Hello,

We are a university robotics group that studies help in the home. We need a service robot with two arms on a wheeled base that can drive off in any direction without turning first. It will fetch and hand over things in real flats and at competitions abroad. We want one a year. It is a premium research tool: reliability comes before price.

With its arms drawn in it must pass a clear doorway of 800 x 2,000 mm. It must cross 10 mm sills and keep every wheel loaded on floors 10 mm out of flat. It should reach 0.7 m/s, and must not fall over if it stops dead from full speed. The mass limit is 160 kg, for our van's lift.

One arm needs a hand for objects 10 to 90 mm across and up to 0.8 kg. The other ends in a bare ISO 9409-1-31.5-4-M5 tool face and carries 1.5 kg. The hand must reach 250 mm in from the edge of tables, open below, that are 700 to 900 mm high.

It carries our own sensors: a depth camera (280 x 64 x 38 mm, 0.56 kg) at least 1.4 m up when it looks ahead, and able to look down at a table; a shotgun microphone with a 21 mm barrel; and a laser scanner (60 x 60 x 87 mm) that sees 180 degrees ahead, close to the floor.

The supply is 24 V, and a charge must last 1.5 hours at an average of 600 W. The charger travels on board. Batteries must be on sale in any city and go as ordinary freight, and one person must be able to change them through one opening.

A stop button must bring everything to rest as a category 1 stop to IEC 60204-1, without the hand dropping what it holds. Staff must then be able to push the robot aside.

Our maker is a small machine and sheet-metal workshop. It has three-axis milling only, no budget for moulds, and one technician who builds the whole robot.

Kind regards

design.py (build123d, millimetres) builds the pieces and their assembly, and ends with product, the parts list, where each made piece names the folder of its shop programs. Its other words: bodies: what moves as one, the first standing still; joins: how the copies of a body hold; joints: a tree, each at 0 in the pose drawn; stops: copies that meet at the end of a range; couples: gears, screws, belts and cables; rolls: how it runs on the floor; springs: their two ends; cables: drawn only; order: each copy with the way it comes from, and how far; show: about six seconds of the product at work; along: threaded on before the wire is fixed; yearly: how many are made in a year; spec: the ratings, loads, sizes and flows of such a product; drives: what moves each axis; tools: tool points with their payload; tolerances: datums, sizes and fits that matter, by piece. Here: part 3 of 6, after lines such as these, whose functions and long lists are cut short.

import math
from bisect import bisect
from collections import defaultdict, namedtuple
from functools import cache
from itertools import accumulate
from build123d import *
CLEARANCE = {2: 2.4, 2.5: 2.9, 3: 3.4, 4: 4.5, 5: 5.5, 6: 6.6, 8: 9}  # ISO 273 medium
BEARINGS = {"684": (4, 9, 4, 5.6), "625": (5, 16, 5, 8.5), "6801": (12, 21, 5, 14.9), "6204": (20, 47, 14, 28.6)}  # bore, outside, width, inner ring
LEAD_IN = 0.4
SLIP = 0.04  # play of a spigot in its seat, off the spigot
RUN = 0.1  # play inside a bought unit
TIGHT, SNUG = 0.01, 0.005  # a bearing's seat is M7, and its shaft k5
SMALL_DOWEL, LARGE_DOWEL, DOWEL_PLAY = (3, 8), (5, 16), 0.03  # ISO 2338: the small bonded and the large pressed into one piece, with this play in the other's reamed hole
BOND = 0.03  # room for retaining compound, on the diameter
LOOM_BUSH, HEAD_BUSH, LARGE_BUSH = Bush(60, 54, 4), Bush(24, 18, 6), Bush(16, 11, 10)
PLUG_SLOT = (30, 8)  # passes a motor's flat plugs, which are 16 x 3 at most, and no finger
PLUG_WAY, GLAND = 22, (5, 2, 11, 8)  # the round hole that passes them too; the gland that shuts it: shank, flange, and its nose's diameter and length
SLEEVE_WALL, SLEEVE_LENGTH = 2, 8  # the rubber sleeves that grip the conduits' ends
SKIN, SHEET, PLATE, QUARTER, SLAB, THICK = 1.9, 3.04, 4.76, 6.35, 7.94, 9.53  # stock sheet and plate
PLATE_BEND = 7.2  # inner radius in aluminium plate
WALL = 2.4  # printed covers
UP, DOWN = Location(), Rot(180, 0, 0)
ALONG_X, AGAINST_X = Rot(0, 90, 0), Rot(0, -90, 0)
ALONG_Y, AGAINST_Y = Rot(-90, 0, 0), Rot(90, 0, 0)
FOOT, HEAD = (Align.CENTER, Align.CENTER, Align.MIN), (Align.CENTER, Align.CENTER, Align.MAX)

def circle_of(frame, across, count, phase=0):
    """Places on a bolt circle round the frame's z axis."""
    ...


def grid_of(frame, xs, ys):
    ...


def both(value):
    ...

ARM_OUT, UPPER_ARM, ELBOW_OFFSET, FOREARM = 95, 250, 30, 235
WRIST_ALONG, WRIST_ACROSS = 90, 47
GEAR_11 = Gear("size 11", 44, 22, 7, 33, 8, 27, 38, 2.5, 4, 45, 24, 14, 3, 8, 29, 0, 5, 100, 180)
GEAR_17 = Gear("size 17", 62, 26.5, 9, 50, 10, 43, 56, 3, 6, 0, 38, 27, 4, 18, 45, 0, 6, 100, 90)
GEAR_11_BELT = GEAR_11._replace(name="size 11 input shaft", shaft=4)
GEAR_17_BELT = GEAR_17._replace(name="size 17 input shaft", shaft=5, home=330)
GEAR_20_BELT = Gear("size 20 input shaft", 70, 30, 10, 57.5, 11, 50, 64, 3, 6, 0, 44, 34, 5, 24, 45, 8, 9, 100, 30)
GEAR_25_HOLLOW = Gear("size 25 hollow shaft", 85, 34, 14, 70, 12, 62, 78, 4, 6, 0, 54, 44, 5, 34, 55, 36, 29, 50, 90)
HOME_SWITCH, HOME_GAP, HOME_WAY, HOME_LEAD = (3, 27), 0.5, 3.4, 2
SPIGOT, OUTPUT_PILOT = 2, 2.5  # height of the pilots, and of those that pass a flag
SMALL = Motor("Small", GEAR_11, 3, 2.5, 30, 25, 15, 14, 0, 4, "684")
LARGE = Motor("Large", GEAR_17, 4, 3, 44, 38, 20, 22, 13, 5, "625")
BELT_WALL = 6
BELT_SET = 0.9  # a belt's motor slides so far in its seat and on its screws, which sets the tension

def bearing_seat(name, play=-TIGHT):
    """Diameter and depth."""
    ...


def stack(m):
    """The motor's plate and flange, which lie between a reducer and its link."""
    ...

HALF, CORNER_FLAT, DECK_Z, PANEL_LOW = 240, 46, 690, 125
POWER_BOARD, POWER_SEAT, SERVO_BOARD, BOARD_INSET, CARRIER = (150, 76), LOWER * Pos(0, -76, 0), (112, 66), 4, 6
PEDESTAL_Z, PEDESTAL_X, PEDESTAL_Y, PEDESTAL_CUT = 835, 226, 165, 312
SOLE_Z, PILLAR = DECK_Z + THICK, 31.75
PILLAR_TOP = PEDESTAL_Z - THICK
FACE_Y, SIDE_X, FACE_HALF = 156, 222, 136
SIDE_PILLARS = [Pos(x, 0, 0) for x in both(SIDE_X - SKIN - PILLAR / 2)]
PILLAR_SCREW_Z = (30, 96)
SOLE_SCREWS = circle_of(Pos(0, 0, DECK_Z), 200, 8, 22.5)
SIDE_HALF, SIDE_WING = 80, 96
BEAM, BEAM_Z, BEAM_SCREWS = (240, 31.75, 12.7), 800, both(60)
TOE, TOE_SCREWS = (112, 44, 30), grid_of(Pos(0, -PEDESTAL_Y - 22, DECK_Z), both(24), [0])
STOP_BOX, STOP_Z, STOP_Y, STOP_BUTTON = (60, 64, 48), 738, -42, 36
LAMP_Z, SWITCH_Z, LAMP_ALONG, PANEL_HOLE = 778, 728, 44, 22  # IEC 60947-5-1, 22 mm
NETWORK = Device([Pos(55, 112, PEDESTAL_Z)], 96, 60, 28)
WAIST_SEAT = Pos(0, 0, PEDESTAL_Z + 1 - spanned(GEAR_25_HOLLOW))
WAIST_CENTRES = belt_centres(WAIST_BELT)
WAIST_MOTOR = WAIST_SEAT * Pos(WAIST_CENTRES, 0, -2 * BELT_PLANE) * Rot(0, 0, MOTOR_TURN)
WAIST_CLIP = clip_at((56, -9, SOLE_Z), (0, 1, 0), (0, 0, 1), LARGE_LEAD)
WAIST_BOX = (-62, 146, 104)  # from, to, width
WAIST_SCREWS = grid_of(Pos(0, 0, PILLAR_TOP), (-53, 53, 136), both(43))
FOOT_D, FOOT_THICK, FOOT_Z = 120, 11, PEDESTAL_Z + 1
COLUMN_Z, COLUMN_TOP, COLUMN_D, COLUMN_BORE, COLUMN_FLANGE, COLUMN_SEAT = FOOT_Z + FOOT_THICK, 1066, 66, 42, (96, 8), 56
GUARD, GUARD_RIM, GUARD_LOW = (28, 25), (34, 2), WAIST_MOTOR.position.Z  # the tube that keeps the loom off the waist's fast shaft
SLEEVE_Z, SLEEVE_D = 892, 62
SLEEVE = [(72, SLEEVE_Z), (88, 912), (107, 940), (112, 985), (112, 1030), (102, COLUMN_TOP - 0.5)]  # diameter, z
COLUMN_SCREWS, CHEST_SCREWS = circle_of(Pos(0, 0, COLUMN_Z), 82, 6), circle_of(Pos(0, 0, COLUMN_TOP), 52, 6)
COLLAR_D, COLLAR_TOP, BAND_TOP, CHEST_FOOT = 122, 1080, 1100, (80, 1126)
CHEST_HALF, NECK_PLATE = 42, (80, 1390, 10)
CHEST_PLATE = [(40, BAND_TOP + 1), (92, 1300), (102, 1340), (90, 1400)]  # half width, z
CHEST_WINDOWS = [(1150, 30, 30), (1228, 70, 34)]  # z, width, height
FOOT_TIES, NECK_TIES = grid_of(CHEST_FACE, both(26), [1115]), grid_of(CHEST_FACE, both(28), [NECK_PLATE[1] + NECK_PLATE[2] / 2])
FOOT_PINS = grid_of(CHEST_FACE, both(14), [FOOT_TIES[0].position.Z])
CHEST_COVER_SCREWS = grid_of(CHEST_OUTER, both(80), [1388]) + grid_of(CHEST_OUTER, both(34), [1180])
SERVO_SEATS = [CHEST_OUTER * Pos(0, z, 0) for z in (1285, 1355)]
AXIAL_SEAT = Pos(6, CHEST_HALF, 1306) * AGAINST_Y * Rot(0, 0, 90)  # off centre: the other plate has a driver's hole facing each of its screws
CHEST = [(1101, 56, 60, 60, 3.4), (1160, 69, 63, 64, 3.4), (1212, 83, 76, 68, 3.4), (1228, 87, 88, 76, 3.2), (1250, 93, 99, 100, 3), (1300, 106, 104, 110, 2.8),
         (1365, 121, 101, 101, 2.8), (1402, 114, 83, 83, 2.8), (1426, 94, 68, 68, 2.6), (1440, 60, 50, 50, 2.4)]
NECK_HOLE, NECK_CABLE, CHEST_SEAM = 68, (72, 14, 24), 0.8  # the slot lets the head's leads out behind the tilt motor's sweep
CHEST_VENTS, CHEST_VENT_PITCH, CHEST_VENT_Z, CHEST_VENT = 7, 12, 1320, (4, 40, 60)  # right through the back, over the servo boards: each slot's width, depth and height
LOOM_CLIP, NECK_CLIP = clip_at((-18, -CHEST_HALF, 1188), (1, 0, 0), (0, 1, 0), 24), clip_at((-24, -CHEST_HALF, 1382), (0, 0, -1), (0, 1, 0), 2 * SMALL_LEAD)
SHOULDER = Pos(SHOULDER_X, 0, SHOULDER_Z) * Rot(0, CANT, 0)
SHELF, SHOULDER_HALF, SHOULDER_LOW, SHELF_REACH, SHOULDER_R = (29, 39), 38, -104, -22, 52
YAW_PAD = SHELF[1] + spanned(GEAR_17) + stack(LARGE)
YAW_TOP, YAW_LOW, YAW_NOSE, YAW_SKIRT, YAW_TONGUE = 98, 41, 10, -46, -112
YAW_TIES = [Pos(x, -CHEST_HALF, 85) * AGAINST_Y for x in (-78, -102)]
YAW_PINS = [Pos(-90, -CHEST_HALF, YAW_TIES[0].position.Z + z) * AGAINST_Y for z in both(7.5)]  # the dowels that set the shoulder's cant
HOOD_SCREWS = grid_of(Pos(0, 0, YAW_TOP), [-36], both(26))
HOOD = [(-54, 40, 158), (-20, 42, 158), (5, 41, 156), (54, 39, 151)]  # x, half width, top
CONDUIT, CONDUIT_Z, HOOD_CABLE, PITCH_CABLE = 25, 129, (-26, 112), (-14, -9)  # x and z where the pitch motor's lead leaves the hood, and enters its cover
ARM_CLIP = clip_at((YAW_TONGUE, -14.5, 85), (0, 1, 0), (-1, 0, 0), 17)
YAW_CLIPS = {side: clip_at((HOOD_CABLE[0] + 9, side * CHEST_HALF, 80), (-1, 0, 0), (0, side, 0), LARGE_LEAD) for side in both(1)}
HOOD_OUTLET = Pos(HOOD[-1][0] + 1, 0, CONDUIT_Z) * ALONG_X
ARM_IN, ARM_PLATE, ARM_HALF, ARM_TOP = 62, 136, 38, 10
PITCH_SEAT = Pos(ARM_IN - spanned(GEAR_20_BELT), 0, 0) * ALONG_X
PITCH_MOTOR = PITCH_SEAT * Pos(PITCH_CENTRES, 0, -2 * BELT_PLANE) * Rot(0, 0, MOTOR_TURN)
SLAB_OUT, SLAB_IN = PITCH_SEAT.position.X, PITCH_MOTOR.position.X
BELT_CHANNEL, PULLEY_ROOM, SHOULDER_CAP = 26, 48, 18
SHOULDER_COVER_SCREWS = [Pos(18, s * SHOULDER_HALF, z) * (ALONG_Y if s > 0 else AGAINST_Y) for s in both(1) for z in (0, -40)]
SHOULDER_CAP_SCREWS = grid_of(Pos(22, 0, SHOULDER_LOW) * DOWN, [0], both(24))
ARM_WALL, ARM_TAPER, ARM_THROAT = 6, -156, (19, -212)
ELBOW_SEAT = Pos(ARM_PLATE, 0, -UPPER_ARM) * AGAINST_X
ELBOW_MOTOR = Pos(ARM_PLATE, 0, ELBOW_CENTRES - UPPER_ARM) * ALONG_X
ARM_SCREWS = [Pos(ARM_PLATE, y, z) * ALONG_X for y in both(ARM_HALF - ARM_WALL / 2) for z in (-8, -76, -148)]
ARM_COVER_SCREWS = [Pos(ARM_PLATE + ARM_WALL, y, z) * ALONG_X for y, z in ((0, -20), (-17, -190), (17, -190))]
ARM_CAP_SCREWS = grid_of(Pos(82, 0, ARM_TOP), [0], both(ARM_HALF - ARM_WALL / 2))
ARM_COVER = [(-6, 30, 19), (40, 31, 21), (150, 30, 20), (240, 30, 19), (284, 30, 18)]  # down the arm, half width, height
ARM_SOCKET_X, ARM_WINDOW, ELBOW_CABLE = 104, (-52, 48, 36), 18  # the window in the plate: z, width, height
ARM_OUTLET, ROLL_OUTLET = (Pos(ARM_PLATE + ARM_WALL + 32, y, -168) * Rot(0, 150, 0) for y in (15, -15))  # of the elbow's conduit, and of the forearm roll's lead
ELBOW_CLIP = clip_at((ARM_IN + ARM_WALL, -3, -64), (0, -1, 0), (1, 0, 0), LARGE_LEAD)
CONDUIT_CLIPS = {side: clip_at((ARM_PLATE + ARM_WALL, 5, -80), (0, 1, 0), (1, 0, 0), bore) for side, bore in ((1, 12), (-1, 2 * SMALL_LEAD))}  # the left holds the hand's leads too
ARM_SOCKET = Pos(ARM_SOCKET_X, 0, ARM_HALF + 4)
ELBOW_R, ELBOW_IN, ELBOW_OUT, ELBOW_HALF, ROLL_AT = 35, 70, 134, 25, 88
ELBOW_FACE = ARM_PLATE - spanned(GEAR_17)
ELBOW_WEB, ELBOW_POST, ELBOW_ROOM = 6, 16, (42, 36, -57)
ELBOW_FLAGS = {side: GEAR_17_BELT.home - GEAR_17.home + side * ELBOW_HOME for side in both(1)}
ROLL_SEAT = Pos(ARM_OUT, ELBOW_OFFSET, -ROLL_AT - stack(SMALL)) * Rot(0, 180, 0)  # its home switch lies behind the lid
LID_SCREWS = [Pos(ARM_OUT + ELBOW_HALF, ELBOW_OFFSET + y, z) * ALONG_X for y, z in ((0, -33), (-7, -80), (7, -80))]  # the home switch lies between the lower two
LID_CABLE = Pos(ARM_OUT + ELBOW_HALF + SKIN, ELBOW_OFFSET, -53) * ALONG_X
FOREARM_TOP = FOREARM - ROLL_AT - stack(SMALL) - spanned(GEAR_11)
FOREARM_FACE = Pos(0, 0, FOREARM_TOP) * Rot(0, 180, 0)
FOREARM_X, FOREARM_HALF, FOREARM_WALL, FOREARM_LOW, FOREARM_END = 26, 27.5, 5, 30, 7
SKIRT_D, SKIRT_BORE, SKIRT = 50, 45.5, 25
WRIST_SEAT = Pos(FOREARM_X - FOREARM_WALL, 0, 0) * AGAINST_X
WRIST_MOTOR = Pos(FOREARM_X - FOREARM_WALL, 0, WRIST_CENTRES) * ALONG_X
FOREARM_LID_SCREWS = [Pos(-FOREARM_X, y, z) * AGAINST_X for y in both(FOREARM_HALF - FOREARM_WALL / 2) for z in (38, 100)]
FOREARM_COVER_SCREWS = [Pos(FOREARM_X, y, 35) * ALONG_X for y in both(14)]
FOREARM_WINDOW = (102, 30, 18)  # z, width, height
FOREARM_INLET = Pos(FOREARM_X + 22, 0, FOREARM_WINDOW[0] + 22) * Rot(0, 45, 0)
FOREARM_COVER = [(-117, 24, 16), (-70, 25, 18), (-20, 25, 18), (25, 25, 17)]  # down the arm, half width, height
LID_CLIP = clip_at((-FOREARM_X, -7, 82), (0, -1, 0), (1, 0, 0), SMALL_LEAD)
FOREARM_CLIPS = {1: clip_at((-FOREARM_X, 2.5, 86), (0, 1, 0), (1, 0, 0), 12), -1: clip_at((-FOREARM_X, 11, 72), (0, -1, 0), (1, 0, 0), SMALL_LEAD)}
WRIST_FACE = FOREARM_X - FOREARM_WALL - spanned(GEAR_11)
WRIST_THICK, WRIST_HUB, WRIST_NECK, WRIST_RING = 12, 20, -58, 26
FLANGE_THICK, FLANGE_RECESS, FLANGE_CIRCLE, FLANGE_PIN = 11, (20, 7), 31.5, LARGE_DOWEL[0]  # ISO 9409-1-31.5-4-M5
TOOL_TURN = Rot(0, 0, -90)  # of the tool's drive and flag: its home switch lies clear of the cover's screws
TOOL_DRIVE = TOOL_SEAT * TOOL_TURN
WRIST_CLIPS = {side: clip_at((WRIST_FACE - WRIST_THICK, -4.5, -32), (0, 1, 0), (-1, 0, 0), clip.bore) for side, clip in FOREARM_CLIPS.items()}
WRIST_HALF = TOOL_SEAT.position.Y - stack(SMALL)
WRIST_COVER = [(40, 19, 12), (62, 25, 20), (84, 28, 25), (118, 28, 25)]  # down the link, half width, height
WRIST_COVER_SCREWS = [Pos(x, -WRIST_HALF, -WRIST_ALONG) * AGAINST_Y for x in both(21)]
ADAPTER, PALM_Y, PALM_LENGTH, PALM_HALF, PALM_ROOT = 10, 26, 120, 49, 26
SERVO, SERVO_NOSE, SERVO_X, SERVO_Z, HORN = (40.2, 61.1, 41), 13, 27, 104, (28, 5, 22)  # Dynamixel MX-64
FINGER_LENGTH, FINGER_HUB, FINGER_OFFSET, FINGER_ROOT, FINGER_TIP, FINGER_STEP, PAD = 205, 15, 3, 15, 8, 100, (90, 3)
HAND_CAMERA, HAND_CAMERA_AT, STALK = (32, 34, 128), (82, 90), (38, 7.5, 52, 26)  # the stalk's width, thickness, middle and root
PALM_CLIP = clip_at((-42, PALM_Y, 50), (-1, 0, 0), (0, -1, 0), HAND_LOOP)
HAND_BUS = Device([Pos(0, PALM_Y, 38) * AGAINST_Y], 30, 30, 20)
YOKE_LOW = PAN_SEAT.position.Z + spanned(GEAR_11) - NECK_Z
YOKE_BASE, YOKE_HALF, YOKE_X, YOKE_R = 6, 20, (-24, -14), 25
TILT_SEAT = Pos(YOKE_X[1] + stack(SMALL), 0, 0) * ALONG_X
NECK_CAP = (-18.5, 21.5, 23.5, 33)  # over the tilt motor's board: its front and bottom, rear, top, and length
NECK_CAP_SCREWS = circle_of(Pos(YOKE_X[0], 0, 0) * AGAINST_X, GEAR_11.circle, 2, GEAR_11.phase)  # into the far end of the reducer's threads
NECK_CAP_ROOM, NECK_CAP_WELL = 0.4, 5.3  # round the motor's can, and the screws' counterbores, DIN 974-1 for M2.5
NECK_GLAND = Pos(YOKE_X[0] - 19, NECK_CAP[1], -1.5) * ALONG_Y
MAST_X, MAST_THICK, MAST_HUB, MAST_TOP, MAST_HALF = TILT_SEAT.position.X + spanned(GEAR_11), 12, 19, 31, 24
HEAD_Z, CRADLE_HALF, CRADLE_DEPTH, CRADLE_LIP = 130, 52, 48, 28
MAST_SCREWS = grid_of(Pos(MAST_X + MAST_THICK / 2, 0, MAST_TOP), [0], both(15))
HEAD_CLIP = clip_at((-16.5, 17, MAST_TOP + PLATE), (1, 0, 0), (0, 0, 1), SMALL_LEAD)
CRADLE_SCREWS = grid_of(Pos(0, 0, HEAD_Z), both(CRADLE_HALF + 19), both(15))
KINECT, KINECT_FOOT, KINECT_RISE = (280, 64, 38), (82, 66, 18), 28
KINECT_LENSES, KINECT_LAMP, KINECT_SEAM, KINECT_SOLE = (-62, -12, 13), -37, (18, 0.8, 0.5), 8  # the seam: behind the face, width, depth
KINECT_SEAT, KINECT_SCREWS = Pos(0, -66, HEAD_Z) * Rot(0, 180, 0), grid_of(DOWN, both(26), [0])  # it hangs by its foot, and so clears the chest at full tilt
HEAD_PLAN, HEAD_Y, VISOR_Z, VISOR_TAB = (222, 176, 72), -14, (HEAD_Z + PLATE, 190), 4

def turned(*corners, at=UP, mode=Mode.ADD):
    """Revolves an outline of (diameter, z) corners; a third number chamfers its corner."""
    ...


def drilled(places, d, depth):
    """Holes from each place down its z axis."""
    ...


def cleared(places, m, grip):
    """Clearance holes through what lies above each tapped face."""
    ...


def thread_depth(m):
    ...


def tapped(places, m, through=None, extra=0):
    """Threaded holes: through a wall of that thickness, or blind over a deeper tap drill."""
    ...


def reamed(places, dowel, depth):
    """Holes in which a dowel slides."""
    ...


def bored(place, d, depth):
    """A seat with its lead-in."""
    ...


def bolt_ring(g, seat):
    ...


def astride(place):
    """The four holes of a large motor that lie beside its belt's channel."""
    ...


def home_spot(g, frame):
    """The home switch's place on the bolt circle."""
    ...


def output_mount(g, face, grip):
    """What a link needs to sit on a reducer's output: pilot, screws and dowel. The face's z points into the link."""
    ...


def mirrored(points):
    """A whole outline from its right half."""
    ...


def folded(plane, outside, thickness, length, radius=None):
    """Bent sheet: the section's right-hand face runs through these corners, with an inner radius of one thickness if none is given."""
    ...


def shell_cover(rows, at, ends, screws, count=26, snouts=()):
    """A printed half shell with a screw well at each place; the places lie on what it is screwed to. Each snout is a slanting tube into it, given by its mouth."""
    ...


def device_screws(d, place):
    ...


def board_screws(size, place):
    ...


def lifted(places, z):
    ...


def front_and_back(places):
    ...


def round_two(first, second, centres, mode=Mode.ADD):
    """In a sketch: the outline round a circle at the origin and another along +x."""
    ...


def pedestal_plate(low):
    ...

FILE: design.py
def make_pedestal_sole():
    with BuildPart() as sole:
        pedestal_plate(DECK_Z)
        drilled([Pos(0, 0, SOLE_Z)], LOOM_BUSH.hole, THICK)
        cleared(SOLE_SCREWS, 8, THICK)
        tapped([WAIST_CLIP.place], 3, THICK)
    return sole.part


NETWORK_CABLE = Pos(55, 66, PEDESTAL_Z)


def make_pedestal_top():
    with BuildPart() as top:
        pedestal_plate(PILLAR_TOP)
        drilled([Pos(0, 0, PEDESTAL_Z)], GEAR_25_HOLLOW.od + 2, THICK)
        drilled([NETWORK_CABLE], LARGE_BUSH.hole, THICK)
        cleared(WAIST_SCREWS, 6, THICK)
        tapped(device_screws(NETWORK, NETWORK.places[0]), 4, THICK)
    return top.part


PILLAR_SCREWS = [Pos(0, -PILLAR / 2, SOLE_Z + z) * AGAINST_Y for z in PILLAR_SCREW_Z]
FACE_SCREWS = [Pos(x, PILLAR / 2 - FACE_Y, 0) * p for x in both(FACE_HALF - 10) for p in PILLAR_SCREWS]
BEAM_BOLTS = [Pos(x, -FACE_Y - PLATE, BEAM_Z) * AGAINST_Y for x in BEAM_SCREWS]
SIDE_SCREWS = [SIDE_PILLARS[1] * Rot(0, 0, 90) * Pos(x, 0, 0) * p for x, p in zip(both(8), PILLAR_SCREWS)]
STOP_SEAT = Pos(SIDE_X, -STOP_Y, STOP_Z) * ALONG_X
STOP_SCREWS = grid_of(STOP_SEAT * DOWN, [0], both(18))
LAMP_SEAT, SWITCH_SEAT = (Pos(SIDE_X, -SIDE_HALF, z) * Rot(0, 0, -45) * Pos(0, -LAMP_ALONG, 0) * ALONG_X for z in (LAMP_Z, SWITCH_Z))


def make_pillar():
    with BuildPart() as pillar:
        with Locations((0, 0, SOLE_Z)):
            Box(PILLAR, PILLAR, PILLAR_TOP - SOLE_Z, align=FOOT)
        tapped([Pos(0, 0, PILLAR_TOP), Pos(0, 0, SOLE_Z) * DOWN], 8)
        tapped([Pos(x, 0, 0) * p for x in both(8) for p in PILLAR_SCREWS], 4)
    return pillar.part


def make_pedestal_face():
    with BuildPart() as face:
        with BuildSketch(Plane.XZ.offset(FACE_Y)):
            with Locations((0, (SOLE_Z + PILLAR_TOP) / 2)):
                RectangleRounded(2 * FACE_HALF, PILLAR_TOP - SOLE_Z - 1, 2)
        extrude(amount=PLATE)
        cleared(FACE_SCREWS, 4, PLATE)
        drilled(BEAM_BOLTS, CLEARANCE[8], PLATE)
    return face.part


def make_beam():
    with BuildPart() as beam:
        with Locations(Pos(0, -FACE_Y - PLATE, BEAM_Z) * AGAINST_Y):
            Box(*BEAM, align=FOOT)
        cleared(BEAM_BOLTS, 8, BEAM[2])
    return beam.part


def pedestal_side():
    wing = SIDE_WING / math.sqrt(2)
    folded(Plane.XY.offset(SOLE_Z + 0.5), [(SIDE_X - wing, -SIDE_HALF - wing), (SIDE_X, -SIDE_HALF), (SIDE_X, SIDE_HALF), (SIDE_X - wing, SIDE_HALF + wing)], SKIN, PILLAR_TOP - SOLE_Z - 1)
    cleared(SIDE_SCREWS + STOP_SCREWS, 4, SKIN)
    drilled([STOP_SEAT], 10, SKIN)


def make_lamp_side():
    with BuildPart() as side:
        pedestal_side()
        drilled([LAMP_SEAT, SWITCH_SEAT], PANEL_HOLE + 0.3, SKIN)
    return side.part


def make_stop_side():
    with BuildPart() as side:
        pedestal_side()
    return side.part


def make_toe_block():
    """A ribbed stop against the pedestal's front edge."""
    width, depth, height = TOE
    with BuildPart() as toe:
        with BuildSketch(Plane.XY.offset(DECK_Z)):
            with Locations((0, -PEDESTAL_Y - depth / 2)):
                RectangleRounded(width, depth, 4)
        extrude(amount=height)
        with BuildSketch(Plane.XY.offset(DECK_Z + 10)):
            with Locations(*((p.position.X, -PEDESTAL_Y - depth) for p in TOE_SCREWS)):
                RectangleRounded(38, 2 * (depth - 8), 7)
        extrude(amount=height, mode=Mode.SUBTRACT)
        cleared(TOE_SCREWS, 8, 10)
    return toe.part


def make_stop_box():
    deep, wide, high = STOP_BOX
    with BuildPart() as box:
        Box(high, wide, deep, align=FOOT)
        fillet(box.edges().filter_by(Axis.X), 6)
        drilled(grid_of(DOWN, [0], both(18)), 4, thread_depth(4))
        drilled([Pos(-high / 2, 0, deep / 2 - 4) * AGAINST_X], PANEL_HOLE, 20)
    return box.part


def make_stop_button():
    with BuildPart() as button:
        turned((0, -16), (PANEL_HOLE - RUN, -16), (PANEL_HOLE - RUN, 10), (STOP_BUTTON, 10), (STOP_BUTTON, 24), (0, 24))
        fillet(button.edges().sort_by(Axis.Z)[-1], 9)
    return button.part


def make_eye_bolt():  # M8 x 25, with the eye of DIN 580
    with BuildPart() as bolt:
        turned((0, -25), (8, -25, 0.6), (8, 0), (20, 0), (20, 5), (12, 9), (0, 9))
        with Locations(Pos(0, 0, 22) * ALONG_Y):
            Torus(14, 4)
    return bolt.part


def make_waist_housing():
    start, end, width = WAIST_BOX
    seat, low, g = WAIST_SEAT.position.Z, WAIST_MOTOR.position.Z, GEAR_25_HOLLOW
    with BuildPart() as housing:
        with BuildSketch(Plane.XY.offset(low)):
            with Locations(((start + end) / 2, 0)):
                RectangleRounded(end - start, width, 8)
        extrude(amount=PILLAR_TOP - low)
        drilled([Pos(0, 0, PILLAR_TOP)], g.od + 6, PILLAR_TOP - seat)
        with BuildSketch(Plane.XY.offset(PILLAR_TOP)):
            with Locations((96, 0)):
                RectangleRounded(86, 56, 8)
        extrude(amount=seat - PILLAR_TOP, mode=Mode.SUBTRACT)
        with BuildSketch(Plane.XY.offset(low)):
            round_two(g.spigot / 2 + 0.5, 11, WAIST_CENTRES)
        extrude(amount=seat - BELT_WALL - low, mode=Mode.SUBTRACT)
        bored(WAIST_SEAT, g.spigot, BELT_WALL)
        drilled([WAIST_MOTOR * DOWN], LARGE.gear.spigot + BELT_SET, SPIGOT + 0.3)
        drilled([home_spot(g, WAIST_SEAT)], HOME_WAY, seat - low)
        tapped(bolt_ring(g, WAIST_SEAT), g.screw)
        tapped(astride(WAIST_MOTOR), LARGE.gear.screw)
        tapped(WAIST_SCREWS, 6)
    return housing.part


# ================================================================ column and chest
def make_column_foot():
    bore = GUARD[0] + BOND
    with BuildPart() as foot:
        turned((0, FOOT_Z), (FOOT_D, FOOT_Z, LEAD_IN), (FOOT_D, COLUMN_Z, 3), (COLUMN_SEAT - SLIP, COLUMN_Z), (COLUMN_SEAT - SLIP, COLUMN_Z + SPIGOT, LEAD_IN), (0, COLUMN_Z + SPIGOT))
        output_mount(GEAR_25_HOLLOW, Pos(0, 0, FOOT_Z), FOOT_THICK + SPIGOT)
        bored(Pos(0, 0, COLUMN_Z + SPIGOT), bore, SPIGOT + FOOT_THICK + OUTPUT_PILOT)
        tapped(COLUMN_SCREWS, 6, FOOT_THICK)
    return foot.part


def make_guard_tube():
    """It turns slowly with the column, and reaches through the reducer and past its pulley."""
    (outside, bore), (rim, thick), seat = GUARD, GUARD_RIM, COLUMN_Z + SPIGOT
    with BuildPart() as tube:
        turned((bore, GUARD_LOW, 0.8), (outside, GUARD_LOW, 0.3), (outside, seat), (rim, seat), (rim, seat + thick, LEAD_IN), (bore, seat + thick, 1.5))
    return tube.part


def make_column():
    flange, thick = COLUMN_FLANGE
    with BuildPart() as column:
        turned((COLUMN_SEAT, COLUMN_Z, LEAD_IN), (flange, COLUMN_Z, LEAD_IN), (flange, COLUMN_Z + thick, 1), (COLUMN_D + 4, COLUMN_Z + thick), (COLUMN_D, COLUMN_Z + thick + 4),
               (COLUMN_D, SLEEVE_Z), (SLEEVE_D, SLEEVE_Z), (SLEEVE_D, COLUMN_TOP, LEAD_IN), (COLUMN_BORE, COLUMN_TOP, LEAD_IN), (COLUMN_BORE, COLUMN_Z + 10), (COLUMN_SEAT, COLUMN_Z + 10))
        cleared(COLUMN_SCREWS, 6, thick)
        tapped(CHEST_SCREWS, 5, extra=2)
    return column.part


def make_column_sleeve():
    """It stands on the column's shoulder, centred at both ends, with play under the collar."""
    bore, top = SLEEVE_D / 2 + 0.25, SLEEVE[-1][1]
    with BuildPart() as sleeve:
        with BuildSketch(Plane.XZ):
            with BuildLine():
                outside = Spline(*((d / 2, z) for d, z in SLEEVE))
                inside = Spline(*((d / 2 - WALL - 0.6, z) for d, z in SLEEVE[1:-1]))
                Polyline(outside @ 1, (bore, top), (bore, top - 3), inside @ 1)
                Polyline(inside @ 0, (bore, SLEEVE_Z + 6), (bore, SLEEVE_Z), outside @ 0)
            make_face()
        revolve(axis=Axis.Z)
    return sleeve.part


def make_collar():
    with BuildPart() as collar:
        turned((COLUMN_BORE - 6, COLUMN_TOP - SPIGOT), (COLUMN_BORE - SLIP, COLUMN_TOP - SPIGOT, LEAD_IN), (COLUMN_BORE - SLIP, COLUMN_TOP), (COLLAR_D, COLUMN_TOP, 2), (COLLAR_D, COLLAR_TOP, LEAD_IN),
               (COLUMN_BORE - SLIP, COLLAR_TOP), (COLUMN_BORE - SLIP, COLLAR_TOP + SPIGOT, LEAD_IN), (COLUMN_BORE - 6, COLLAR_TOP + SPIGOT))
        cleared(CHEST_SCREWS, 5, COLLAR_TOP - COLUMN_TOP)
    return collar.part


def make_chest_foot():
    width, top = CHEST_FOOT
    with BuildPart() as foot:
        turned((0, COLLAR_TOP), (COLLAR_D, COLLAR_TOP), (COLLAR_D, BAND_TOP), (0, BAND_TOP))
        with BuildSketch(Plane.XY.offset(BAND_TOP)):
            RectangleRounded(width, 2 * CHEST_HALF, 8)
            Circle(32, mode=Mode.SUBTRACT)
        extrude(amount=top - BAND_TOP)
        bored(Pos(0, 0, COLLAR_TOP) * DOWN, COLUMN_BORE, BAND_TOP - COLLAR_TOP)
        cleared(CHEST_SCREWS, 5, BAND_TOP - COLUMN_TOP)
        tapped(front_and_back(FOOT_TIES), 5)
        drilled(front_and_back(FOOT_PINS), LARGE_DOWEL[0], 18)
    return foot.part


def shoulder_frame(side):
    """In the chest: the left shoulder (1), or the right one (-1), which is the same turned about."""
    return (UP if side > 0 else Rot(0, 0, 180)) * SHOULDER


def on_chest_plate(holes):
    """Where the plate meets these holes of both yaw brackets."""
    return [Pos(x * p.position.X, -CHEST_HALF, p.position.Z) * AGAINST_Y for p in (SHOULDER * hole for hole in holes) for x in both(1)]


def make_chest_plate():
    with BuildPart() as plate:
        with BuildSketch(Plane.XZ.offset(CHEST_HALF)) as outline:
            Polygon(*mirrored(CHEST_PLATE), align=None)
            fillet(outline.vertices(), 5)
            for z, width, height in CHEST_WINDOWS:
                with Locations((0, z)):
                    RectangleRounded(width, height, 8, mode=Mode.SUBTRACT)
        extrude(amount=PLATE, dir=(0, -1, 0))
        cleared(FOOT_TIES, 5, PLATE)
        cleared(NECK_TIES, 4, PLATE)
        cleared(on_chest_plate(YAW_TIES), 6, PLATE)
        reamed([p * DOWN for p in FOOT_PINS + on_chest_plate(YAW_PINS)], LARGE_DOWEL, PLATE)
        tapped(CHEST_COVER_SCREWS + [p for seat in SERVO_SEATS for p in board_screws(SERVO_BOARD, seat)], 3, PLATE)
        tapped([LOOM_CLIP.place, NECK_CLIP.place, *board_screws(SERVO_BOARD, Rot(0, 0, 180) * AXIAL_SEAT)], 3, PLATE)
        drilled(board_screws(SERVO_BOARD, AXIAL_SEAT * Pos(0, 0, 2 * CHEST_HALF + PLATE)), 7, PLATE)
    return plate.part

def make_neck_plate():
    width, low, thick = NECK_PLATE
    top = Pos(0, 0, low + thick)
    with BuildPart() as plate:
        with BuildSketch(Plane.XY.offset(low)):
            RectangleRounded(width, 2 * CHEST_HALF, 3)
        extrude(amount=thick)
        bored(top, SMALL.can, thick)
        with BuildSketch(Plane(top)):
            with Locations((0, CHEST_HALF)):
                SlotOverall(34, 14, rotation=90)  # open to the edge, so that the head's leads are laid in with their plugs on
        extrude(amount=-thick, mode=Mode.SUBTRACT)
        drilled([home_spot(GEAR_11, top)], HOME_WAY, thick)
        tapped(bolt_ring(GEAR_11, top), GEAR_11.screw, thick)
        tapped(front_and_back(NECK_TIES), 4)
    return plate.part


def chest_cover(depth):
    """Half of the V-shaped trunk, with a window for each shoulder and half of the neck's opening."""
    with BuildPart() as cover:
        shell_cover([(row[0], row[1], row[depth], row[4]) for row in CHEST], Plane((0, -CHEST_SEAM / 2, 0), (0, 0, 1), (0, -1, 0)), (None, 0), CHEST_COVER_SCREWS, 36)
        drilled([Pos(0, 0, CHEST[-1][0] + 1)], NECK_HOLE, 12)
        with Locations(*(shoulder_frame(side) * Pos(-50, 0, YAW_PAD - 1) for side in both(1))):
            Box(50, 2 * CHEST_HALF + 2, YAW_TOP - YAW_PAD + 2, align=FOOT, mode=Mode.SUBTRACT)
            Box(50, 44, 62, align=FOOT, mode=Mode.SUBTRACT)
        if depth == 2:
            with Locations((0, -NECK_CABLE[0] / 2, CHEST[-1][0] + 1)):
                Box(NECK_CABLE[1], NECK_CABLE[0], NECK_CABLE[2], align=HEAD, mode=Mode.SUBTRACT)
            with Locations(Pos(0, -max(row[depth] for row in CHEST), CHEST_VENT_Z)), GridLocations(CHEST_VENT_PITCH, 0, CHEST_VENTS, 1):
                Box(*CHEST_VENT, mode=Mode.SUBTRACT)
    return cover.part


def make_chest_front():
    return chest_cover(3)


def make_chest_back():
    return chest_cover(2)


# ================================================================ shoulder
YAW_BRACKET_SCREWS, YAW_BRACKET_PINS = (holes + [Pos(0, 2 * CHEST_HALF, 0) * p * DOWN for p in holes] for holes in (YAW_TIES, YAW_PINS))


def make_yaw_bracket():
    with BuildPart() as bracket:
        with BuildSketch(Plane.XY.offset(YAW_LOW)) as outline:
            Polygon(*((x, y) for y, x in mirrored([(CHEST_HALF, YAW_SKIRT), (CHEST_HALF, YAW_NOSE + CHEST_HALF)])), align=None)
            fillet(outline.vertices().group_by(Axis.X)[-1], CHEST_HALF - 6)
        extrude(amount=YAW_TOP - YAW_LOW, dir=(0, 0, 1))
        with BuildSketch(Plane.XY.offset(YAW_PAD)):
            with Locations(((YAW_TONGUE + YAW_SKIRT) / 2, 0)):
                Rectangle(YAW_SKIRT - YAW_TONGUE, 2 * CHEST_HALF)
                RectangleRounded(46, 48, 8, mode=Mode.SUBTRACT)
        extrude(amount=YAW_TOP - YAW_PAD)
        pad = Pos(0, 0, YAW_PAD) * DOWN
        drilled([Pos(0, 0, YAW_PAD)], GEAR_17.od + 12, YAW_PAD - YAW_LOW)
        drilled([Pos(0, 0, YAW_TOP)], GEAR_17.od + 2, YAW_TOP - YAW_PAD - 8)
        bored(pad, LARGE.can, 8)
        tapped(bolt_ring(GEAR_17, pad), GEAR_17.screw, 8)
        drilled([home_spot(GEAR_17, pad)], HOME_WAY, 8)
        tapped(YAW_BRACKET_SCREWS, 6)
        drilled(YAW_BRACKET_PINS, LARGE_DOWEL[0], CHEST_HALF)
        tapped(HOOD_SCREWS + [clip.place for clip in (ARM_CLIP, *YAW_CLIPS.values())], 3)
    return bracket.part


def make_shoulder_hood():
    """Covers the yaw motor, and leads the arm's loom from the chest into its conduit."""
    with BuildPart() as hood:
        shell_cover([(x, half, top - YAW_TOP, 3.2) for x, half, top in HOOD], Plane.XY.offset(YAW_TOP), (None, 26), HOOD_SCREWS, 20)
        drilled([HOOD_OUTLET], CONDUIT + 2 * SLEEVE_WALL, 24)
        with BuildSketch(Plane.XZ):
            with Locations((HOOD_CABLE[0], YAW_TOP)):
                SlotCenterToCenter(2 * (HOOD_CABLE[1] - YAW_TOP), 8, rotation=90)  # it goes down over the pitch motor's lead
        extrude(amount=50, both=True, mode=Mode.SUBTRACT)
    return hood.part


def make_shoulder_block():
    tall, top = SHELF[1] - SHOULDER_LOW, Pos(0, 0, SHELF[1]) * DOWN
    with BuildPart() as block:
        with BuildSketch(Plane.YZ.offset(SLAB_IN)) as outline:
            with Locations((0, SHOULDER_LOW + tall / 2)):
                Rectangle(2 * SHOULDER_HALF, tall)
            fillet(outline.vertices(), 3)
        extrude(amount=SLAB_OUT - SLAB_IN)
        with BuildSketch(Plane.YZ.offset(SHELF_REACH)) as shelf:
            with Locations((0, SHELF[1] / 2)):
                Rectangle(2 * SHOULDER_HALF, SHELF[1])
            fillet(shelf.vertices().group_by(Axis.Y)[-1], 3)
        extrude(amount=SLAB_IN - SHELF_REACH)
        with BuildSketch(Plane.YZ.offset(SHELF_REACH)):
            with Locations((0, SHELF[0] - 27)):
                RectangleRounded(PULLEY_ROOM, 54, 6.5)
            with Locations((0, SHOULDER_LOW / 2 - 1)):
                Rectangle(BELT_CHANNEL, -SHOULDER_LOW)
        extrude(amount=SLAB_OUT - BELT_WALL - SHELF_REACH, mode=Mode.SUBTRACT)
        bored(PITCH_SEAT, GEAR_20_BELT.spigot, BELT_WALL)
        drilled([PITCH_MOTOR * DOWN], LARGE.gear.spigot + BELT_SET, SPIGOT + 0.3)
        output_mount(GEAR_17, top, SHELF[1] - SHELF[0])
        tapped(bolt_ring(GEAR_20_BELT, PITCH_SEAT), 3)
        tapped(astride(PITCH_MOTOR), 3)
        drilled([home_spot(GEAR_20_BELT, PITCH_SEAT)], HOME_WAY, SLAB_OUT - SLAB_IN)
        tapped(SHOULDER_COVER_SCREWS + SHOULDER_CAP_SCREWS, 3)
    return block.part


def shoulder_plan(plane, wall, reach):
    """The outline that the pitch motor's covers share: round where it turns past the chest."""
    with BuildSketch(plane) as plan:
        Circle(SHOULDER_R - wall)
        with Locations((reach - SHOULDER_R, 0)):
            Rectangle(2 * SHOULDER_R, 2 * (SHOULDER_HALF + WALL - wall), mode=Mode.INTERSECT)
    return plan.sketch


def make_shoulder_cover():
    with BuildPart() as cover:
        extrude(shoulder_plan(Plane.XY.offset(SHOULDER_LOW), 0, 24), SHELF[1] - SHOULDER_LOW)
        extrude(shoulder_plan(Plane.XY.offset(SHOULDER_LOW), WALL, 26), SHELF[1] - WALL - SHOULDER_LOW, mode=Mode.SUBTRACT)
        with Locations((SHELF_REACH - 0.4, 0, SHELF[1])):
            Box(60, 2 * SHOULDER_HALF, 2 * WALL, align=(Align.MIN, Align.CENTER, Align.MAX), mode=Mode.SUBTRACT)
        cleared(SHOULDER_COVER_SCREWS, 3, WALL)
        with BuildSketch(Plane.XZ):
            with Locations(PITCH_CABLE):
                SlotOverall(*PLUG_SLOT)
        extrude(amount=50, both=True, mode=Mode.SUBTRACT)
    return cover.part


def make_shoulder_cap():
    with BuildPart() as cap:
        extrude(shoulder_plan(Plane.XY.offset(SHOULDER_LOW), 0, SLAB_OUT), -SHOULDER_CAP)
        chamfer(cap.faces().sort_by(Axis.Z)[0].edges(), 7)
        extrude(shoulder_plan(Plane.XY.offset(SHOULDER_LOW), 7, SLAB_IN), WALL - SHOULDER_CAP, mode=Mode.SUBTRACT)
        cleared(SHOULDER_CAP_SCREWS, 3, SHOULDER_CAP)
        drilled([p * Pos(0, 0, SHOULDER_CAP) for p in SHOULDER_CAP_SCREWS], 6.4, SHOULDER_CAP - 4)
    return cap.part


# ================================================================ upper arm and elbow
def make_upper_arm():
    """A channel, open to the outside; its walls draw in so that the forearm can fold up."""
    floor, (throat, end) = ARM_IN + ARM_WALL, ARM_THROAT
    seat, width = bearing_seat("6801")
    with BuildPart() as arm:
        with BuildSketch(Plane.YZ.offset(ARM_IN)):
            with Locations((0, -UPPER_ARM / 2)):
                SlotCenterToCenter(UPPER_ARM, 2 * ARM_HALF, rotation=90)
        extrude(amount=ARM_WALL)
        with BuildSketch(Plane.YZ.offset(floor)) as walls:
            Polygon(*mirrored([(throat, end), (ARM_HALF, ARM_TAPER), (ARM_HALF, ARM_TOP)]), align=None)
            fillet(walls.vertices().group_by(Axis.Y)[0], 6)
        extrude(amount=ARM_PLATE - floor, dir=(1, 0, 0))
        with BuildSketch(Plane.YZ.offset(floor)) as room:
            Polygon(*mirrored([(throat - 4, end + 4), (ARM_HALF - ARM_WALL, ARM_TAPER), (ARM_HALF - ARM_WALL, ARM_TOP + 1)]), align=None)
            fillet(room.vertices().filter_by_position(Axis.Y, end, ARM_TAPER), 10)
        extrude(amount=ARM_PLATE - floor, dir=(1, 0, 0), mode=Mode.SUBTRACT)
        output_mount(GEAR_20_BELT, Pos(ARM_IN, 0, 0) * ALONG_X, ARM_WALL)
        bored(Pos(floor, 0, -UPPER_ARM) * ALONG_X, seat, width)
        drilled([Pos(floor, 0, -UPPER_ARM) * ALONG_X], round(seat - 2.5, 1), ARM_WALL)
        drilled(bolt_ring(LARGE.gear, ELBOW_MOTOR * Pos(0, 0, floor - ARM_PLATE)), 4.5, ARM_WALL)  # for the key that sets the elbow's belt
        tapped(ARM_SCREWS + ARM_CAP_SCREWS, 3)
        tapped([ELBOW_CLIP.place], 3, ARM_WALL)
    return arm.part


def make_arm_plate():
    """Closes the upper arm, and carries the elbow's motor and reducer."""
    with BuildPart() as plate:
        with BuildSketch(Plane.YZ.offset(ARM_PLATE)):
            with Locations((0, -UPPER_ARM)):
                Circle(ARM_HALF)
                Rectangle(2 * ARM_HALF, UPPER_ARM + ARM_TOP, align=(Align.CENTER, Align.MIN))
            with Locations((0, ARM_WINDOW[0])):
                RectangleRounded(*ARM_WINDOW[1:], 8, mode=Mode.SUBTRACT)
        extrude(amount=ARM_WALL)
        for seat, play in ((ELBOW_SEAT, 0), (ELBOW_MOTOR * DOWN, BELT_SET)):
            bored(seat, GEAR_17.spigot + play, ARM_WALL)
            tapped(bolt_ring(GEAR_17, seat), GEAR_17.screw, ARM_WALL)
        drilled([home_spot(GEAR_17_BELT, ELBOW_SEAT)], HOME_WAY, ARM_WALL)
        cleared(ARM_SCREWS, 3, ARM_WALL)
        tapped([*ARM_COVER_SCREWS, CONDUIT_CLIPS[1].place], 3, ARM_WALL)
    return plate.part


def outward(x):
    """The plane of a belt cover: its rows run down the arm, and it rises outward."""
    return Plane((x, 0, 0), (0, 0, -1), (1, 0, 0))


def make_arm_cover():
    with BuildPart() as cover:
        shell_cover([(*row, 3.4) for row in ARM_COVER], outward(ARM_PLATE + ARM_WALL), (22, 30), ARM_COVER_SCREWS, 32, [ARM_OUTLET, ROLL_OUTLET])
    return cover.part


def make_arm_cap():
    """The rounded top of the upper arm, with the socket of the conduit."""
    start, end = ARM_IN + ARM_WALL + 0.3, ARM_PLATE + ARM_WALL
    with BuildPart() as cap:
        with BuildSketch(Plane.YZ.offset(start)) as outline:
            with Locations((0, ARM_TOP)):
                Rectangle(2 * ARM_HALF, ARM_HALF - ARM_TOP + 2, align=(Align.CENTER, Align.MIN))
            fillet(outline.vertices().group_by(Axis.Y)[-1], 22)
        extrude(amount=end - start)
        fillet(cap.faces().sort_by(Axis.X)[-1].edges().filter_by_position(Axis.Z, ARM_TOP + 1, 2 * ARM_HALF), 6)
        with BuildSketch(Plane.YZ.offset(start)) as room:
            with Locations((0, ARM_TOP)):
                Rectangle(2 * (ARM_HALF - 8), ARM_HALF - ARM_TOP - 2, align=(Align.CENTER, Align.MIN))
            fillet(room.vertices().group_by(Axis.Y)[-1], 18)
        extrude(amount=end - start - 5, mode=Mode.SUBTRACT)
        drilled([ARM_SOCKET], CONDUIT + 2 * SLEEVE_WALL, 14)
        cleared(ARM_CAP_SCREWS, 3, 4)
        with Locations(*(p * Pos(0, math.copysign(2, p.position.Y), 4) for p in ARM_CAP_SCREWS)):
            Box(7, 10.6, ARM_HALF, align=FOOT, mode=Mode.SUBTRACT)
    return cap.part


def elbow_link(turn):
    """A drum round the elbow's reducer, and a box for the forearm's roll motor; the dowel on the reducer is turned so far."""
    near, far, face = ELBOW_OFFSET - ELBOW_HALF, ELBOW_OFFSET + ELBOW_HALF, Pos(ELBOW_FACE, 0, 0) * AGAINST_X * Rot(0, 0, turn)
    bore, _, width, land = BEARINGS["6801"]
    end, cheek = ROLL_SEAT * Pos(0, 0, -stack(SMALL)), ARM_IN + ARM_WALL
    with BuildPart() as elbow:
        with BuildSketch(Plane.YZ.offset(ELBOW_IN)) as outline:
            Circle(ELBOW_R)
            Polygon((near, -ROLL_AT), (far, -ROLL_AT), (far, -26), (0.85 * ELBOW_R, 0.5 * ELBOW_R), (near, 0), align=None)
            fillet(outline.vertices().sort_by_distance((near, -ELBOW_R))[0], 9)
            fillet(outline.vertices().sort_by_distance((far, -26))[0], 20)
        extrude(amount=ARM_OUT + ELBOW_HALF - ELBOW_IN)
        with BuildSketch(Plane.YZ.offset(ARM_OUT + ELBOW_HALF)):
            Circle(ELBOW_R - 0.5)
        extrude(amount=ELBOW_OUT - ARM_OUT - ELBOW_HALF)
        drilled([Pos(ELBOW_OUT, 0, 0) * ALONG_X], GEAR_17.od + 2, ELBOW_OUT - ELBOW_FACE)
        drilled([Pos(ELBOW_IN, 0, 0) * AGAINST_X], GEAR_17.od + 2, ELBOW_FACE - ELBOW_WEB - ELBOW_IN)
        turned((0, cheek - width), (bore + SNUG, cheek - width, LEAD_IN), (bore + SNUG, cheek), (land - 0.4, cheek), (land - 0.4, ELBOW_IN), (ELBOW_POST, ELBOW_IN), (ELBOW_POST, ELBOW_FACE), (0, ELBOW_FACE), at=ALONG_X)
        with BuildSketch(Plane.YZ.offset(ELBOW_IN + 4)):
            with Locations((ELBOW_OFFSET, ELBOW_ROOM[2])):
                RectangleRounded(*ELBOW_ROOM[:2], 6.5)
        extrude(amount=2 * ELBOW_HALF, mode=Mode.SUBTRACT)
        output_mount(GEAR_17, face, ELBOW_WEB)
        drilled([home_spot(GEAR_11, end)], HOME_WAY, ROLL_AT + ELBOW_ROOM[2])
        bored(end, SMALL.can, ROLL_AT + ELBOW_ROOM[2])
        tapped(bolt_ring(GEAR_11, end), GEAR_11.screw)
        tapped(LID_SCREWS, 3)
    return elbow.part


def make_left_elbow():
    return elbow_link(ELBOW_FLAGS[1])


def make_right_elbow():
    with BuildPart() as elbow:
        add(elbow_link(180 - ELBOW_FLAGS[-1]))
        mirror(about=Plane.XZ, mode=Mode.REPLACE)
    return elbow.part


def make_elbow_lid():
    with BuildPart() as lid:
        with BuildSketch(Plane.YZ.offset(ARM_OUT + ELBOW_HALF)):
            with Locations((ELBOW_OFFSET, ELBOW_ROOM[2])):
                RectangleRounded(ELBOW_ROOM[0] + 6, ELBOW_ROOM[1] + 22, 20)
        extrude(amount=SKIN)
        drilled([LID_CABLE], PLUG_WAY, SKIN)
        cleared(LID_SCREWS, 3, SKIN)
    return lid.part


# ================================================================ forearm and wrist
def make_forearm():
    """A channel with a skirt round the roll reducer; its floor runs on as the wrist's cheek."""
    floor, top = FOREARM_X - FOREARM_WALL, Pos(0, 0, FOREARM_TOP)
    with BuildPart() as forearm:
        with BuildSketch(Plane.YZ.offset(floor)):
            Circle(FOREARM_HALF)
            Rectangle(2 * FOREARM_HALF, FOREARM_TOP, align=(Align.CENTER, Align.MIN))
            with Locations((0, FOREARM_WINDOW[0])):
                RectangleRounded(*FOREARM_WINDOW[1:], 6.5, mode=Mode.SUBTRACT)
        extrude(amount=FOREARM_WALL)
        with BuildSketch(Plane.YZ.offset(-FOREARM_X)):
            with Locations((0, FOREARM_TOP)):
                Rectangle(2 * FOREARM_HALF, FOREARM_TOP - FOREARM_LOW, align=(Align.CENTER, Align.MAX))
            with Locations((0, FOREARM_TOP - FOREARM_END)):
                RectangleRounded(2 * (FOREARM_HALF - FOREARM_WALL), FOREARM_TOP, 6.5, align=(Align.CENTER, Align.MAX), mode=Mode.SUBTRACT)
        extrude(amount=FOREARM_X + floor)
        turned((SKIRT_BORE, 0), (SKIRT_D, 0), (SKIRT_D, SKIRT), (SKIRT_BORE, SKIRT, LEAD_IN), at=top)
        output_mount(GEAR_11, FOREARM_FACE, FOREARM_END)
        for seat, play in ((WRIST_SEAT, 0), (WRIST_MOTOR * DOWN, BELT_SET)):
            bored(seat * Pos(0, 0, -FOREARM_WALL) * DOWN, GEAR_11.spigot + play, FOREARM_WALL)
            tapped(bolt_ring(GEAR_11, seat), GEAR_11.screw, FOREARM_WALL)
        drilled([home_spot(GEAR_11_BELT, WRIST_SEAT)], HOME_WAY, FOREARM_WALL)
        tapped(FOREARM_LID_SCREWS, 2.5)
        tapped(FOREARM_COVER_SCREWS, 3, FOREARM_WALL)
    return forearm.part


def make_forearm_lid():
    with BuildPart() as lid:
        with BuildSketch(Plane.YZ.offset(-FOREARM_X - SKIN)):
            with Locations((0, (FOREARM_TOP + FOREARM_LOW) / 2)):
                RectangleRounded(2 * FOREARM_HALF + 3, FOREARM_TOP - FOREARM_LOW, 3)
        extrude(amount=SKIN)
        cleared(FOREARM_LID_SCREWS, 2.5, SKIN)
        drilled([clip.place for clip in (LID_CLIP, *FOREARM_CLIPS.values())], CLEARANCE[3], SKIN)
    return lid.part


def make_forearm_cover():
    with BuildPart() as cover:
        shell_cover([(*row, 3.6) for row in FOREARM_COVER], outward(FOREARM_X), (0, 25), FOREARM_COVER_SCREWS, 22, [FOREARM_INLET])
    return cover.part


def make_wrist():
    """An arm from the pitch reducer to the ring that holds the tool's drive."""
    ring = TOOL_DRIVE * Pos(0, 0, -stack(SMALL))
    with BuildPart() as wrist:
        with BuildSketch(Plane.YZ.offset(WRIST_FACE - WRIST_THICK)) as outline:
            Circle(WRIST_HUB)
            Polygon(*mirrored([(WRIST_HALF, -WRIST_ALONG), (WRIST_HALF, 0)]), align=None)
            fillet(outline.vertices().filter_by_position(Axis.Y, -WRIST_HUB, -1), 30)
        extrude(amount=WRIST_THICK, dir=(1, 0, 0))
        with BuildSketch(Plane.XZ.offset(-WRIST_HALF)) as eye:
            with Locations((0, -WRIST_ALONG)):
                Circle(WRIST_RING)
            with Locations((WRIST_FACE - WRIST_THICK / 2, -WRIST_ALONG)):
                Rectangle(WRIST_THICK, WRIST_ALONG + WRIST_NECK + 10, align=(Align.CENTER, Align.MIN))
            fillet(eye.vertices().filter_by_position(Axis.Y, 5 - WRIST_ALONG, WRIST_NECK), 7)
        extrude(amount=2 * WRIST_HALF)
        output_mount(GEAR_11, Pos(WRIST_FACE, 0, 0) * AGAINST_X, WRIST_THICK)
        bored(ring, SMALL.can, 2 * WRIST_HALF)
        tapped(bolt_ring(GEAR_11, ring), GEAR_11.screw, 2 * WRIST_HALF)
        drilled([home_spot(GEAR_11, ring)], HOME_WAY, 2 * WRIST_HALF)
        tapped(WRIST_COVER_SCREWS, 3, 2 * WRIST_HALF)
        tapped([WRIST_CLIPS[1].place], 3)
    return wrist.part


def make_wrist_cover():
    with BuildPart() as cover:
        shell_cover([(*row, 3) for row in WRIST_COVER], Plane((0, -WRIST_HALF, 0), (0, 0, -1), (0, -1, 0)), (None, 28), WRIST_COVER_SCREWS, 20)
    return cover.part


FLANGE_SCREWS, FLANGE_DOWEL = circle_of(Pos(0, 0, FLANGE_THICK), FLANGE_CIRCLE, 4, 45), Pos(FLANGE_CIRCLE / 2, 0, FLANGE_THICK)


def make_tool_flange():
    """ISO 9409-1-31.5-4-M5, with a skirt round the reducer."""
    recess, depth = FLANGE_RECESS
    with BuildPart() as flange:
        turned((0, 0), (SKIRT_BORE, 0), (SKIRT_BORE, -SKIRT, LEAD_IN), (SKIRT_D, -SKIRT, LEAD_IN), (SKIRT_D, FLANGE_THICK, 1), (recess, FLANGE_THICK, LEAD_IN), (recess, FLANGE_THICK - depth), (0, FLANGE_THICK - depth))
        output_mount(GEAR_11, TOOL_TURN, FLANGE_THICK - depth)
        tapped(FLANGE_SCREWS, 5, FLANGE_THICK)
        drilled([FLANGE_DOWEL], FLANGE_PIN, FLANGE_THICK)
    return flange.part


# ================================================================ hand
HAND_SCREWS = circle_of(UP, FLANGE_CIRCLE, 4, 45)
SERVO_SEATS_HAND = [Pos(x, PALM_Y, SERVO_Z) * AGAINST_Y for x in (SERVO_X, -SERVO_X)]
SERVO_SCREWS = grid_of(DOWN, both(17.3), (4, 26))
HORN_SCREWS = circle_of(Pos(0, 0, SERVO[2] + HORN[1]), HORN[2], 4, 45)
STALK_SCREWS = [Pos(STALK[3] + 7, PALM_Y + PLATE, STALK[2] + z) * ALONG_Y for z in (-10, 0)]
CAMERA_SCREWS = [Pos(HAND_CAMERA_AT[0] - HAND_CAMERA[0] / 2, PALM_Y - 16, STALK[2] + z) * AGAINST_X for z in both(12)]


def make_hand_adapter():
    with BuildPart() as adapter:
        turned((12, -3), (FLANGE_RECESS[0] - SLIP, -3, LEAD_IN), (FLANGE_RECESS[0] - SLIP, 0), (SKIRT_D, 0, LEAD_IN), (SKIRT_D, ADAPTER, LEAD_IN), (12, ADAPTER))
        cleared(HAND_SCREWS, 5, ADAPTER)
        drilled([Pos(FLANGE_CIRCLE / 2, 0, ADAPTER)], FLANGE_PIN + 0.1, ADAPTER)
    return adapter.part


def make_palm():
    back = PALM_Y + PLATE
    with BuildPart() as palm:
        folded(Plane.YZ.offset(-PALM_HALF), [(-PALM_ROOT, ADAPTER), (back, ADAPTER), (back, PALM_LENGTH)], PLATE, 2 * PALM_HALF, PLATE_BEND)
        with BuildSketch(Plane.XZ) as outline:
            Polygon(*mirrored([(PALM_ROOT, 0), (PALM_ROOT, ADAPTER + 14), (PALM_HALF, 52), (PALM_HALF, PALM_LENGTH)]), align=None)
            fillet(outline.vertices().group_by(Axis.Y)[-1], 10)
        extrude(amount=2 * PALM_Y, both=True, mode=Mode.INTERSECT)
        cleared(lifted(HAND_SCREWS, ADAPTER), 5, PLATE)
        cleared([seat * p for seat in SERVO_SEATS_HAND for p in SERVO_SCREWS], 2.5, PLATE)
        tapped(STALK_SCREWS + device_screws(HAND_BUS, HAND_BUS.places[0]), 4, PLATE)
        tapped([PALM_CLIP.place], 3, PLATE)
    return palm.part


def make_finger_servo():
    wide, long, high = SERVO
    with BuildPart() as servo:
        with BuildSketch():
            with Locations((0, SERVO_NOSE - long / 2)):
                RectangleRounded(wide, long, 4)
        extrude(amount=high)
        drilled([Pos(0, 0, high)], 8 + RUN, 8)
        drilled(SERVO_SCREWS, 2.5, thread_depth(2.5))
    return servo.part


def make_servo_horn():
    top = SERVO[2] + HORN[1]
    with BuildPart() as horn:
        turned((0, SERVO[2] - 8 + RUN), (8, SERVO[2] - 8 + RUN), (8, SERVO[2] + 0.2), (HORN[0], SERVO[2] + 0.2), (HORN[0], top), (0, top))
        drilled(HORN_SCREWS, 2.5, HORN[1] - 0.2)
    return horn.part


def make_finger():
    """It points along y; its gripping edge faces -x."""
    with BuildPart() as finger:
        with BuildSketch() as outline:
            Circle(FINGER_HUB)
            Polygon((FINGER_OFFSET - 4, 0), (FINGER_HUB - 1, 0), (FINGER_HUB - 1, 40), (FINGER_OFFSET + FINGER_ROOT - 3, 52), (FINGER_OFFSET + FINGER_ROOT - 3, FINGER_STEP),
                    (FINGER_OFFSET + FINGER_TIP + 2, FINGER_STEP + 14), (FINGER_OFFSET + FINGER_TIP, FINGER_LENGTH), (FINGER_OFFSET, FINGER_LENGTH), (FINGER_OFFSET, FINGER_STEP + 14),
                    (FINGER_OFFSET - 4, FINGER_STEP), align=None)
            fillet(outline.vertices().sort_by_distance((FINGER_OFFSET + FINGER_TIP, FINGER_LENGTH))[0], 5)
        extrude(amount=SLAB)
        cleared(circle_of(UP, HORN[2], 4, 45), 2.5, SLAB)
    return finger.part


def make_finger_pad():
    with BuildPart() as pad:
        with BuildSketch():
            RectangleRounded(SLAB, PAD[0], 1)
        extrude(amount=PAD[1])
    return pad.part


def make_camera_stalk():
    width, thick, middle, root = STALK
    back, top = PALM_Y + PLATE, HAND_CAMERA_AT[0] - HAND_CAMERA[0] / 2
    with BuildPart() as stalk:
        with BuildSketch(Plane.XY.offset(middle - width / 2)) as outline:
            Polygon((root, back), (top - 5, back), (top - 5, PALM_Y - 26), (top, PALM_Y - 26), (top, back + thick), (root, back + thick), align=None)
            fillet(outline.vertices().sort_by_distance((top - 5, back))[0], 4)
        extrude(amount=width, dir=(0, 0, 1))
        cleared(STALK_SCREWS, 4, thick)
        cleared(CAMERA_SCREWS, 3, 5)
    return stalk.part


def make_hand_camera():
    with BuildPart() as camera:
        with Locations((HAND_CAMERA_AT[0], PALM_Y - 16, HAND_CAMERA_AT[1])):
            Box(*HAND_CAMERA)
        fillet(camera.edges(), 5)
        drilled([Pos(HAND_CAMERA_AT[0], PALM_Y - 16, HAND_CAMERA_AT[1] + HAND_CAMERA[2] / 2)], 16, 2)
        drilled(CAMERA_SCREWS, 3, thread_depth(3))
    return camera.part


# ================================================================ neck and head
def make_neck_yoke():
    ring = TILT_SEAT * Pos(0, 0, -stack(SMALL))
    with BuildPart() as yoke:
        with BuildSketch(Plane.XY.offset(YOKE_LOW)):
            Circle(YOKE_HALF)
            Rectangle(-YOKE_X[0], 2 * YOKE_HALF, align=(Align.MAX, Align.CENTER))
        extrude(amount=YOKE_BASE)
        with BuildSketch(Plane.YZ.offset(YOKE_X[0])) as outline:
            Circle(YOKE_R)
            Rectangle(2 * YOKE_HALF, -YOKE_LOW, align=(Align.CENTER, Align.MAX))
            fillet(outline.vertices().filter_by_position(Axis.Y, -YOKE_R, -1), 8)
        extrude(amount=YOKE_X[1] - YOKE_X[0])
        output_mount(GEAR_11, Pos(0, 0, YOKE_LOW), YOKE_BASE)
        bored(ring * Pos(0, 0, YOKE_X[0] - YOKE_X[1]) * DOWN, SMALL.can, YOKE_X[1] - YOKE_X[0])
        tapped(bolt_ring(GEAR_11, ring), GEAR_11.screw, YOKE_X[1] - YOKE_X[0])
        drilled([home_spot(GEAR_11, ring)], HOME_WAY, YOKE_X[1] - YOKE_X[0])
    return yoke.part


def make_neck_cap():
    """Covers the tilt motor's board, and holds its lead in a gland."""
    low, rear, top, length = NECK_CAP
    with BuildPart() as cap:
        with BuildSketch(Plane.YZ.offset(YOKE_X[0])):
            with Locations(((low + rear) / 2, (low + top) / 2)):
                RectangleRounded(rear - low, top - low, 5)
        extrude(amount=-length)
        with BuildSketch(Plane.YZ.offset(YOKE_X[0])):
            Circle(SMALL.can / 2 + NECK_CAP_ROOM)
            SlotCenterPoint((0, GEAR_11.circle / 4), (0, GEAR_11.circle / 2), HOME_WAY + 1)
        extrude(amount=WALL - length, mode=Mode.SUBTRACT)
        bored(NECK_GLAND, PLUG_WAY, rear)
        cleared(NECK_CAP_SCREWS, 2.5, WALL)
        drilled([p * Pos(0, 0, length) for p in NECK_CAP_SCREWS], NECK_CAP_WELL, length - WALL)
    return cap.part


def make_head_mast():
    """Rises from the tilt reducer to the cradle."""
    with BuildPart() as mast:
        with BuildSketch(Plane.YZ.offset(MAST_X)):
            Circle(MAST_HUB)
            Polygon(*mirrored([(MAST_HUB, 0), (MAST_HALF, MAST_TOP)]), align=None)
        extrude(amount=MAST_THICK, dir=(1, 0, 0))
        output_mount(GEAR_11, Pos(MAST_X, 0, 0) * ALONG_X, MAST_THICK)
        tapped(MAST_SCREWS, 5)
    return mast.part


def make_cradle():
    """The U that carries the head."""
    half = [(CRADLE_HALF, MAST_TOP), (CRADLE_HALF, HEAD_Z - PLATE), (CRADLE_HALF + CRADLE_LIP, HEAD_Z - PLATE)]
    with BuildPart() as cradle:
        folded(Plane.XZ.offset(-CRADLE_DEPTH / 2), [*((-x, z) for x, z in reversed(half)), *half], PLATE, CRADLE_DEPTH, PLATE_BEND)
        cleared(MAST_SCREWS, 5, PLATE)
        tapped(CRADLE_SCREWS, 4, PLATE)
        tapped([HEAD_CLIP.place], 3, PLATE)
    return cradle.part

def make_kinect():
    width, depth, height = KINECT
    with BuildPart() as kinect:
        with BuildSketch():
            RectangleRounded(*KINECT_FOOT[:2], 8)
        extrude(amount=KINECT_SOLE)
        with BuildSketch(Plane.XY.offset(KINECT_SOLE)):
            RectangleRounded(*KINECT_FOOT[:2], 8)
        with BuildSketch(Plane.XY.offset(KINECT_FOOT[2])):
            RectangleRounded(KINECT_FOOT[0] - 44, KINECT_FOOT[1] - 32, 8)
        loft()
        Cylinder(11, KINECT_RISE, align=FOOT)
        with BuildSketch(Plane.XY.offset(KINECT_RISE)):
            Polygon(*mirrored([(width / 2, -depth / 2), (width / 2 - 22, depth / 2)]), align=None)
        bar = extrude(amount=height, dir=(0, 0, 1), mode=Mode.PRIVATE)
        add(bar.fillet(5, bar.edges()))
        front = Pos(0, -depth / 2, KINECT_RISE + height / 2) * AGAINST_Y
        drilled(grid_of(front, KINECT_LENSES, [0]), 18, 1)
        drilled(grid_of(front, KINECT_LENSES[1:], [0]), 8, 3)
        drilled([front * Pos(KINECT_LAMP, 0, 0)], 3, 1)
        behind, seam, deep = KINECT_SEAM
        with Locations(*grid_of(front * Pos(0, 0, -behind), [0], both(height / 2))):
            Box(width, 2 * deep, seam, mode=Mode.SUBTRACT)
        drilled(KINECT_SCREWS, 3, thread_depth(3))
    return kinect.part


def head_plan(z, inset):
    with BuildSketch(Plane.XY.offset(z)) as plan:
        with Locations((0, HEAD_Y)):
            RectangleRounded(HEAD_PLAN[0] - 2 * inset, HEAD_PLAN[1] - 2 * inset, HEAD_PLAN[2] - inset)
    return plan.sketch
